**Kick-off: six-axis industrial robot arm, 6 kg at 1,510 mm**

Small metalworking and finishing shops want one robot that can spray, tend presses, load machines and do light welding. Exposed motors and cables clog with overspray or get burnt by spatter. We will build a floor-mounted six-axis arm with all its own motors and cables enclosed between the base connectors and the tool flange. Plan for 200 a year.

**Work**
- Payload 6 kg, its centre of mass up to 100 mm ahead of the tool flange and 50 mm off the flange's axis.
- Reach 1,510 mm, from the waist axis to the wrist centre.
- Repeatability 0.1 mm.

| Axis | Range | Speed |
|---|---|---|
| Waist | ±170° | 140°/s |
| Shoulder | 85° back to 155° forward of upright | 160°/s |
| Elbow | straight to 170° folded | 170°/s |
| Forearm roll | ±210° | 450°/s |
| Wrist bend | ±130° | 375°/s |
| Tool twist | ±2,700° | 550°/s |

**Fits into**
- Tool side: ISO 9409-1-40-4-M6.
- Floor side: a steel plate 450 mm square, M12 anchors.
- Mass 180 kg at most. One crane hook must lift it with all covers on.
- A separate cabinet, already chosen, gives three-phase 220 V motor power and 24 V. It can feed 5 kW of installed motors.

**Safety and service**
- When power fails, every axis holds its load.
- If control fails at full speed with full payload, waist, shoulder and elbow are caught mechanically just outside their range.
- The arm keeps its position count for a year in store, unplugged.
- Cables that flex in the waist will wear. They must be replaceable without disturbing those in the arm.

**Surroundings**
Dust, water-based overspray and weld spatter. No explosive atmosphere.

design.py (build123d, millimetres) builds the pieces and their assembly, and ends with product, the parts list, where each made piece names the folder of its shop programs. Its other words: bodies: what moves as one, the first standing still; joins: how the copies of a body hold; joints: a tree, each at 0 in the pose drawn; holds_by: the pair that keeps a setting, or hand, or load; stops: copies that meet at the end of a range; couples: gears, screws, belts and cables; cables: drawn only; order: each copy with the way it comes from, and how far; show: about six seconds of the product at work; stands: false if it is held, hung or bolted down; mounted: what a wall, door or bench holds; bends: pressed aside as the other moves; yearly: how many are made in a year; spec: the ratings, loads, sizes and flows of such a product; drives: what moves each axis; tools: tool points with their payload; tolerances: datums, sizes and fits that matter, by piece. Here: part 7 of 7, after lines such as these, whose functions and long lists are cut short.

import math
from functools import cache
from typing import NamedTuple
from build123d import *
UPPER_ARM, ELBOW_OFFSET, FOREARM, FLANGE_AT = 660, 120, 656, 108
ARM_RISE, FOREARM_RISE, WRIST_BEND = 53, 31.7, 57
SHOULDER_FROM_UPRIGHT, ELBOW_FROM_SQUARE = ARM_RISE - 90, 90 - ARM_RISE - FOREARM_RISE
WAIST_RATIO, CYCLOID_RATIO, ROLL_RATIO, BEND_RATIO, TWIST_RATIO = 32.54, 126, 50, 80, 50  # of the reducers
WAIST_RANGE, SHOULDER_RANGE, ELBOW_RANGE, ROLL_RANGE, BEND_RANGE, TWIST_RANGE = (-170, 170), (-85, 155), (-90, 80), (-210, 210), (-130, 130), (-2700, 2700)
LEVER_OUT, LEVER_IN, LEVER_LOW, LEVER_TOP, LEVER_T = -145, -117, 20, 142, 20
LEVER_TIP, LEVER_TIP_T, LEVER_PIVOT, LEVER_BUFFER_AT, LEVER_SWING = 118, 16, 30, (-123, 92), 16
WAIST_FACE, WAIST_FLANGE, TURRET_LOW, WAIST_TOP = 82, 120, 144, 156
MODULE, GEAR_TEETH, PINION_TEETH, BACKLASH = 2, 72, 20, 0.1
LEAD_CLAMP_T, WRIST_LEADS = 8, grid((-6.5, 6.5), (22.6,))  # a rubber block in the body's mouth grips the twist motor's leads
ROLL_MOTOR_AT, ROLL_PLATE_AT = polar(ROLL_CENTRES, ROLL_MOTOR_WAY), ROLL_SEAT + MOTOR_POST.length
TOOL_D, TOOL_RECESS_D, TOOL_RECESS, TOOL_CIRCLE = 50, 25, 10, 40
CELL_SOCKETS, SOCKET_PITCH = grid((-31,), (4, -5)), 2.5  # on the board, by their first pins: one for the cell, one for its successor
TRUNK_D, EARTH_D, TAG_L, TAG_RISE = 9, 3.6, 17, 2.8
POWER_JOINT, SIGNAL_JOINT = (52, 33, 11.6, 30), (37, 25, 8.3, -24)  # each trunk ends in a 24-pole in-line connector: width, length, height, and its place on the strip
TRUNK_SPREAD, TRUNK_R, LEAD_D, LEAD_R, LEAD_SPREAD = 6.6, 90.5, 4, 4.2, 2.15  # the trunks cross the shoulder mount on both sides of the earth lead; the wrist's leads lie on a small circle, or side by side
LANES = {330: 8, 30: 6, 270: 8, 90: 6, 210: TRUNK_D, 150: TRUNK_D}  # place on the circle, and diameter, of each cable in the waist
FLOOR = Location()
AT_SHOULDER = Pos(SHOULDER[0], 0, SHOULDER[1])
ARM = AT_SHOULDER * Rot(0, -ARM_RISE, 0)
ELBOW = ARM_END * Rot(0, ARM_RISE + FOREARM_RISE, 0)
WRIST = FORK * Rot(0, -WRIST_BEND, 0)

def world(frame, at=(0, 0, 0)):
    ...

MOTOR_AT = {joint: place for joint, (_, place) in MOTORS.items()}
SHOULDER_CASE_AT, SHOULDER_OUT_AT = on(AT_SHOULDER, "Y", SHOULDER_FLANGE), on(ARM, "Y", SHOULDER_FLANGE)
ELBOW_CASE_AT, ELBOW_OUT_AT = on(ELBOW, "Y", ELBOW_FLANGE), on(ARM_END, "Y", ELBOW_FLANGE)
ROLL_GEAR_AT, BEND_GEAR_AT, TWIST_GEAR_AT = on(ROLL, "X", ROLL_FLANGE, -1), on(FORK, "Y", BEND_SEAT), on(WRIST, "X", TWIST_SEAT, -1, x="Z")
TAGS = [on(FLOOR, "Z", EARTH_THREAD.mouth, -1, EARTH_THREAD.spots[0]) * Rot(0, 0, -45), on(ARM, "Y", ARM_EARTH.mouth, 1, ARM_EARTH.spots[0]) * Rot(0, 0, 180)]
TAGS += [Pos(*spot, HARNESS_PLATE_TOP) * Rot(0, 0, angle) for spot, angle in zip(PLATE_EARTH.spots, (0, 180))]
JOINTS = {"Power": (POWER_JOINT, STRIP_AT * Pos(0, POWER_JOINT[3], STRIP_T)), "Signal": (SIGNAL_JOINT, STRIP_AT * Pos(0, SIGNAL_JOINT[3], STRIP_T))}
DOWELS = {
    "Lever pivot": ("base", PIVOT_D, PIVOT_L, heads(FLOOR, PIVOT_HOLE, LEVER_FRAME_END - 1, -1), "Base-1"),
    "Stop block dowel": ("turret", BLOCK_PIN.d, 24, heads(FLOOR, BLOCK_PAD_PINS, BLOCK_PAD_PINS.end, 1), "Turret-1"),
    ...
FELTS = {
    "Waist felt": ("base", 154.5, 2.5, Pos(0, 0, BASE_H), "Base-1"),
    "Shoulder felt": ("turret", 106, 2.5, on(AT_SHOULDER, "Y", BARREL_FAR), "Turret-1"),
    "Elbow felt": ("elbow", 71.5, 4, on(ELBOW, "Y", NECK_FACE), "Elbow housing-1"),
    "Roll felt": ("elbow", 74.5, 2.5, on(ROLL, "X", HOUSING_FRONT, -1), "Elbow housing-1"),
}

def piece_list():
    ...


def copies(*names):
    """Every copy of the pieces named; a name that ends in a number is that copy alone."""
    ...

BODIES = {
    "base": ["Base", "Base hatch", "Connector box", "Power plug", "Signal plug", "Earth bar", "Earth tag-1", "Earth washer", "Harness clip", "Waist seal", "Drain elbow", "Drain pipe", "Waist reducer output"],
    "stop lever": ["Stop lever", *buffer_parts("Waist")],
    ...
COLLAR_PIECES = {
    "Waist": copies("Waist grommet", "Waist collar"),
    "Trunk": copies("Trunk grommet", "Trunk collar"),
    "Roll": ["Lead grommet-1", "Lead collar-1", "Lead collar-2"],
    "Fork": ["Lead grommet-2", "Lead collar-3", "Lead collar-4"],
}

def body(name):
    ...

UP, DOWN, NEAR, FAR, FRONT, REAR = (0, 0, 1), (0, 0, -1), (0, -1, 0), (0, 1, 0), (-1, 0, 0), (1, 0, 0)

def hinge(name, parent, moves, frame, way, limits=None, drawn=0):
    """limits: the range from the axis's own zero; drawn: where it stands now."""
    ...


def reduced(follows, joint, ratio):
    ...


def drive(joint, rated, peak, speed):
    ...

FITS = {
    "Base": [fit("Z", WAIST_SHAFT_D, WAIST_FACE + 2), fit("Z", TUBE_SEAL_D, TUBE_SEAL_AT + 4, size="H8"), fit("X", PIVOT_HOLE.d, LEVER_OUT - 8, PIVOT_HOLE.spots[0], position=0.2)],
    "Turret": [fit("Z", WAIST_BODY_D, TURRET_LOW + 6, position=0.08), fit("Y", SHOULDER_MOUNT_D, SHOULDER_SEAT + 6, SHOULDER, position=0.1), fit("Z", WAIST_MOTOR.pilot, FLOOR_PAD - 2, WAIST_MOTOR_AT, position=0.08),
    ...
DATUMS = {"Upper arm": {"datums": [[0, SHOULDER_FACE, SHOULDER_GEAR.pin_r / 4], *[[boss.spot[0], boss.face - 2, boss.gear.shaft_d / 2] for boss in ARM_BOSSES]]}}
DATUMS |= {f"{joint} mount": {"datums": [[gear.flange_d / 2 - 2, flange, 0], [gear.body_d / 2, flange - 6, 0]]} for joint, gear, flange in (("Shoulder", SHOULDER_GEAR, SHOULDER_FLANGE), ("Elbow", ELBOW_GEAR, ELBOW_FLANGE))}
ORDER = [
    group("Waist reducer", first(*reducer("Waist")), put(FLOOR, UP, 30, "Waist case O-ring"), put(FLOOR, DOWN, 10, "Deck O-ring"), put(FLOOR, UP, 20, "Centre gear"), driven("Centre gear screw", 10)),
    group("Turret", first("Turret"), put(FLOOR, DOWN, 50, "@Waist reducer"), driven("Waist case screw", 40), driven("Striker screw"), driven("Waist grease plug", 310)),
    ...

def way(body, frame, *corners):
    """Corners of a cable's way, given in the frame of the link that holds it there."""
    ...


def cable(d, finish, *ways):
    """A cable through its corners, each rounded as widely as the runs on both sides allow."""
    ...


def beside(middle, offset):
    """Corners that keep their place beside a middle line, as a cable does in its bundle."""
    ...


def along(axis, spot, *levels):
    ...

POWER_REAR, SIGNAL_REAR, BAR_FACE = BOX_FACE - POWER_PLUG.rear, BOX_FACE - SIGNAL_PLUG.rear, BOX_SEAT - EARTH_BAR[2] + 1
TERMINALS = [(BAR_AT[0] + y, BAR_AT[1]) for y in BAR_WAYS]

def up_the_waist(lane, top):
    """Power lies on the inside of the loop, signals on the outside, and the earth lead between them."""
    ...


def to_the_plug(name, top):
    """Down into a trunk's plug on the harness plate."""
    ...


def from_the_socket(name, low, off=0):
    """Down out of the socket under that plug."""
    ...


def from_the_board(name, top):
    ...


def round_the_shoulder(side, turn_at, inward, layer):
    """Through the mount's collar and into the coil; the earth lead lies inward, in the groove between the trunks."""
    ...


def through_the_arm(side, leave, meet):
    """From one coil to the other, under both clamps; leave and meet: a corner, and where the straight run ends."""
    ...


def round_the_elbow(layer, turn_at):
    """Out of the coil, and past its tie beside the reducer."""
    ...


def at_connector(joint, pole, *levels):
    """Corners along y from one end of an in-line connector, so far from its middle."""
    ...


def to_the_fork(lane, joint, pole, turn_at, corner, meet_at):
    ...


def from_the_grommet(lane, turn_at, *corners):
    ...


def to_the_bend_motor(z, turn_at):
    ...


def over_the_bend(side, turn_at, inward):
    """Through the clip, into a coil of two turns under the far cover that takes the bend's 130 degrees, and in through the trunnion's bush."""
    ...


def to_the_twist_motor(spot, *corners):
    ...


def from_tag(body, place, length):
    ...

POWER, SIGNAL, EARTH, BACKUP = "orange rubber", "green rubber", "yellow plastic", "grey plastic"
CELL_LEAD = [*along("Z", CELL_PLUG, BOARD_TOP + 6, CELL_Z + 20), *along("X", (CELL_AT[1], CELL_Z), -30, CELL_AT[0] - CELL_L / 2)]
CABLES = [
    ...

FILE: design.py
    cable(LANES[270], POWER, up_the_waist(270, 370), way("turret", FLOOR, (-59, -43, 369)), way("turret", AT_SHOULDER, *along("Y", (75, 0), -74, -99))),
    cable(LANES[90], SIGNAL, up_the_waist(90, 345), way("turret", FLOOR, (-23, 18, 362), (-77, -14, 376)), way("turret", AT_SHOULDER, *along("Z", (73, -174), -53, -16))),
    cable(TRUNK_D, POWER, up_the_waist(210, 409), to_the_plug("Power", 409)),
    cable(TRUNK_D, SIGNAL, up_the_waist(150, 393), to_the_plug("Signal", 393)),
    cable(TRUNK_D, POWER, from_the_socket("Power", 234), way("turret", FLOOR, (-65, 44, 226), (-95, 5, 262)), round_the_shoulder(-1, -41, 0, 1),
          through_the_arm(1, ((87, 176, -48), 147), ((567, 160, 34), 524)), round_the_elbow(0, 52), way("elbow", ELBOW, (-32, 38, 141), *at_connector(POWER_JOINT, 0, 72)[::-1])),
    cable(TRUNK_D, SIGNAL, from_the_socket("Signal", 229), way("turret", FLOOR, (-71, -42, 256), (-88, -37, 304)), round_the_shoulder(1, -25, 0, 0),
          through_the_arm(-1, ((97, 166, -58), 153), ((605, 177, 39), 534)), round_the_elbow(1, 61), way("elbow", ELBOW, (30, 41, 91), *at_connector(SIGNAL_JOINT, 0, 44)[::-1])),
    cable(6, POWER, way("elbow", ELBOW, *at_connector(POWER_JOINT, -18, -49), (58, -54, 106), *along("Y", (46, 0), -23, -101))),
    cable(5, SIGNAL, way("elbow", ELBOW, *at_connector(SIGNAL_JOINT, -13.5, -34), (49, -37, 65), (57, -36, 20), *along("Z", (44, -152), 31, 10))),
    cable(5, POWER, way("elbow", ELBOW, *at_connector(POWER_JOINT, -6, -44), *along("Z", (10, ROLL_MOTOR_AT[0]), 142, 118))),
    cable(5, SIGNAL, way("elbow", ELBOW, *at_connector(SIGNAL_JOINT, 13.5, -27), (74, -41, 138), *along("Z", (36, ROLL_MOTOR_AT[0]), 137, 116))),
    cable(LEAD_D, POWER, to_the_fork(180, POWER_JOINT, 6, -41, (41, -32, 151), -24), from_the_grommet(180, 187, (157, -4, 6)), to_the_bend_motor(6.5, 145)),
    cable(LEAD_D, SIGNAL, to_the_fork(270, SIGNAL_JOINT, -4.5, -60, (44, -17, 107), -28), from_the_grommet(270, 200, (153, 17, -22)), to_the_bend_motor(-6.5, 145)),
    cable(LEAD_D, POWER, to_the_fork(90, POWER_JOINT, 18, -39, (13, -34, 167), -31), from_the_grommet(90, 193, (148, 37, 30), (106, 53, 28)), over_the_bend(1, 89, (10, 72, 7)),
          to_the_twist_motor(WRIST_LEADS[1], (6, 27, 3), (12, 14, 27))),
    cable(LEAD_D, SIGNAL, to_the_fork(0, SIGNAL_JOINT, 4.5, -44, (52, -28, 113), -1), from_the_grommet(0, 193, (156, 41, 25), (107, 54, 19)), over_the_bend(-1, 96, (2, 57, 6)),
          to_the_twist_motor(WRIST_LEADS[0], (-4, 25, 10), (2, 6, 30))),
    cable(EARTH_D, EARTH, way("base", FLOOR, *along("X", (TERMINALS[2][0], 68), POWER_REAR, 139), *along("X", TERMINALS[2], 139, BAR_FACE))),
    cable(EARTH_D, EARTH, way("base", FLOOR, *along("X", TERMINALS[0], BAR_FACE, 135)), from_tag("base", TAGS[0], 30)),
    cable(EARTH_D, EARTH, up_the_waist("earth", 345), way("turret", FLOOR, (25, 48, 362)), from_tag("turret", TAGS[2], 36)),
    cable(EARTH_D, EARTH, from_tag("turret", TAGS[3], 35)[::-1], round_the_shoulder(0, 23, 6, 0.5), way("upper arm", ARM, (77, 169, -53)), from_tag("upper arm", TAGS[1], 41)),
    *[cable(1.5, finish, way("turret", FLOOR, *beside(CELL_LEAD, (side * SOCKET_PITCH / 2, 0, 0)))) for side, finish in ((-1, "red plastic"), (1, "black plastic"))],
    cable(3, BACKUP, from_the_board("waist", 343), way("turret", FLOOR, *along("X", (46, 376), 62, 80))),
    cable(3, BACKUP, from_the_board("shoulder", 346), way("turret", FLOOR, (-94, -35, 358)), way("turret", AT_SHOULDER, *along("Z", (73, -160), -31, -16))),
    cable(3, BACKUP, from_the_board("trunk", 347), way("turret", FLOOR, (-66, -42, 344), (-66, -19, 300), (-41, 40, 270)), from_the_socket("Signal", 270, 7)[::-1]),
]

product = {
    "name": "Six-axis industrial robot arm, 6 kg at 1510 mm",
    "yearly": 200,
    "pieces": piece_list(),
    "bodies": {name: body(name) for name in BODIES},
    "joins": [
        ["Waist seal-1", "Base-1", "press"], ["Shoulder seal-1", "Seal carrier-1", "press"], ["Seal carrier-1", "Shoulder mount-1", "press"], ["Elbow seal-1", "Elbow mount-1", "press"],
        *[[copy, row[-1], "press"] for name, row in DOWELS.items() if row[-1] for copy in copies(name)],
        *[[copy, "Harness plate-1", "press"] for copy in copies("Standoff")],  # they clinch themselves into the sheet
        ["Wrist bearing outer ring-1", "Wrist body-1", "press"], ["Trunnion bush-1", "Trunnion-1", "press"], ["Backup cell-1", "Cell clip-1", "clamp"],
        *[[rubber, half, "clamp"] for rubber, *halves in COLLAR_PIECES.values() for half in halves], ["Clip grommet-1", "Lead clip-1", "clamp"],
        ["Lead clamp-1", "Wrist body-1", "press"], *[[copy, "Wrist body-1", "glue"] for copy in copies("Bend pad")],
        *[[copy, piece, "tie"] for name in JOINTS for copy in copies(f"{name} connector tie") for piece in (f"{name} connector-1", "Connector strip-1")],
        ["Cable tie-1", "Tie post-1", "tie"], ["Cable tie-2", "Tie post-2", "tie"], ["Cover foam-1", "Turret cover-1", "glue"], *[[f"{name}-1", row[-1], "glue"] for name, row in FELTS.items()],
        ["Warning label-1", "Elbow cap-1", "glue"], ["Warning label-2", "Arm cover-2", "glue"],
    ],
    # The controller keeps every axis within its range. Waist, shoulder, elbow and bend meet their buffers just beyond it; roll and twist have none.
    "joints": [
        hinge("waist", "base", "turret", Pos(0, 0, TURRET_LOW), UP, WAIST_RANGE),
        hinge("shoulder", "turret", "upper arm", SHOULDER_OUT_AT, DOWN, SHOULDER_RANGE, SHOULDER_FROM_UPRIGHT),
        hinge("elbow", "upper arm", "elbow", ELBOW_CASE_AT, DOWN, ELBOW_RANGE, ELBOW_FROM_SQUARE),
        hinge("roll", "elbow", "forearm", ROLL_GEAR_AT, UP, ROLL_RANGE),
        hinge("bend", "forearm", "wrist", BEND_GEAR_AT, DOWN, BEND_RANGE, WRIST_BEND),
        hinge("twist", "wrist", "flange", TWIST_GEAR_AT, UP, TWIST_RANGE),
        hinge("stop lever", "base", "stop lever", Pos(LEVER_IN, 0, LEVER_PIVOT), REAR, (-LEVER_SWING, LEVER_SWING)) | {"holds_by": ["Waist buffer-1", "Base-1"]},
        hinge("waist gear", "turret", "waist gear", Pos(0, 0, TURRET_LOW), UP),
        hinge("waist rotor", "turret", "waist rotor", MOTOR_AT["Waist"], DOWN),
        hinge("shoulder rotor", "turret", "shoulder rotor", MOTOR_AT["Shoulder"], DOWN),
        hinge("elbow rotor", "elbow", "elbow rotor", MOTOR_AT["Elbow"], DOWN),
        hinge("roll input", "elbow", "roll input", ROLL_GEAR_AT, UP),
        hinge("roll rotor", "elbow", "roll rotor", MOTOR_AT["Roll"], UP),
        hinge("bend input", "forearm", "bend input", BEND_GEAR_AT, DOWN),
        hinge("bend rotor", "forearm", "bend rotor", MOTOR_AT["Bend"], UP),
        hinge("twist rotor", "wrist", "twist rotor", MOTOR_AT["Twist"], UP),
    ],
    "stops": [{"joint": "stop lever", "at": side * LEVER_SWING, "between": ["Stop lever-1", "Base-1"]} for side in (-1, 1)],
    "bends": [[copy, "Base-1"] for copy in copies("Waist buffer")],
    "couples": [
        reduced("waist gear", "Waist", -WAIST_RATIO),
        {"follows": "waist rotor", "drive": "waist gear", "ratio": -GEAR_TEETH / PINION_TEETH, "between": ["Waist pinion-1", "Centre gear-1"]},
        reduced("shoulder rotor", "Shoulder", CYCLOID_RATIO),
        reduced("elbow rotor", "Elbow", -CYCLOID_RATIO),
        reduced("roll input", "Roll", -ROLL_RATIO),
        {"follows": "roll rotor", "drive": "roll input", "between": ["Roll motor pulley-1", "Roll pulley-1"], "belt": "Roll belt-1"},
        reduced("bend input", "Bend", -BEND_RATIO),
        {"follows": "bend rotor", "drive": "bend input", "between": ["Bend motor pulley-1", "Bend pulley-1"], "belt": "Bend belt-1"},
        reduced("twist rotor", "Twist", -TWIST_RATIO),
    ],
    "drives": [drive("Waist", 445, 1200, 140), drive("Shoulder", 412, 1029, 160), drive("Elbow", 240, 612, 170), drive("Roll", 30, 90, 450), drive("Bend", 18, 43, 375), drive("Twist", 11, 23, 550)],
    "tools": [{"on": "Tool flange-1", "at": world(WRIST, (-FLANGE_AT, 0, 0)), "payload_kg": 6}],
    # The cabinet, left out, holds the isolator, a 20 A breaker, the six servo drivers with their overload trips, a fused 24 V 5 A supply and the stop circuit:
    # the stop button opens two contactors ahead of the drivers, and the brakes fall shut.
    # Power plug: 220 V three-phase from each driver (18 poles), six brake lines, three brake returns, and earth. Waist and shoulder take 7.5 A (22 A peak) on the six large poles, each by its own 8 mm cable of 4 x 1.5 mm2 with a 24 V 0.8 A brake pair.
    # Elbow 4 A, roll 1.6 A, bend and twist 1 A each (three times that at peak) and their 24 V brakes (0.4, 0.3, 0.25, 0.25 A) share the orange trunk, 21 thin-wall cores of 0.14 to 0.75 mm2, by the turret's power plug to its in-line connector, and go on by their own leads.
    # Signal plug: 5 V 0.12 A and a serial pair for each encoder; waist and shoulder have their own 6 mm cables, the other four share the green trunk, by the turret's signal plug to its in-line connector.
    # So the waist's harness and the arm's are changed apart. The turret's plugs can't be swapped, and their crimp contacts snap in after the trunks have been drawn through the guide tube.
    # Backup rail: 3.6 V 0.6 mA from the cell, 19 months without the cabinet, through the battery board and three grey leads with keyed plugs: one each to the battery sockets of the waist's and the shoulder's encoder,
    # and five cores of the arm's green trunk, which leave it behind its socket. Nothing is spliced, and all six encoders keep their count while the waist's harness is out.
    # Earth: the plug's seventh large pole, which mates first, feeds the earth bar on the box's bare floor by 2.5 mm2. From the bar one lead goes to the base, one by the harness plate to the upper arm, and the earth core of each power cable
    # to its motors' frames, which earth their links. The screw on the foot takes the second earth conductor.
    # Each cable ends at the face of its socket: the motors' mating plugs, the sleeves and the cables' single cores are left out
    "cables": CABLES,
    "order": ORDER,
    "show": [
        {"move": {"waist": -85, "shoulder": 62, "elbow": -10, "bend": 13}, "seconds": 1.2},
        {"move": {"shoulder": 82, "elbow": -12, "bend": -5, "twist": 90}, "seconds": 0.6},
        {"move": {"shoulder": 55, "elbow": -20, "bend": 30}, "seconds": 0.6},
        {"move": {"waist": 90, "roll": 180, "bend": -144, "twist": -180}, "seconds": 1.7},
        {"move": {"shoulder": 85, "elbow": -35, "bend": -129}, "seconds": 0.6},
        {"move": dict.fromkeys(("waist", "shoulder", "elbow", "roll", "bend", "twist"), 0), "seconds": 1.3},
    ],
    "tolerances": {name: {"general": "ISO 2768-mK", "features": features, **DATUMS.get(name, {})} for name, features in FITS.items()},
    "stands": False,
    "mounted": ["Base-1"],
    "spec": {"grams": 165000, "volts": 220, "watts": 4150, "mates": [["Tool flange-1", f"PCD {TOOL_CIRCLE}"]]},
}
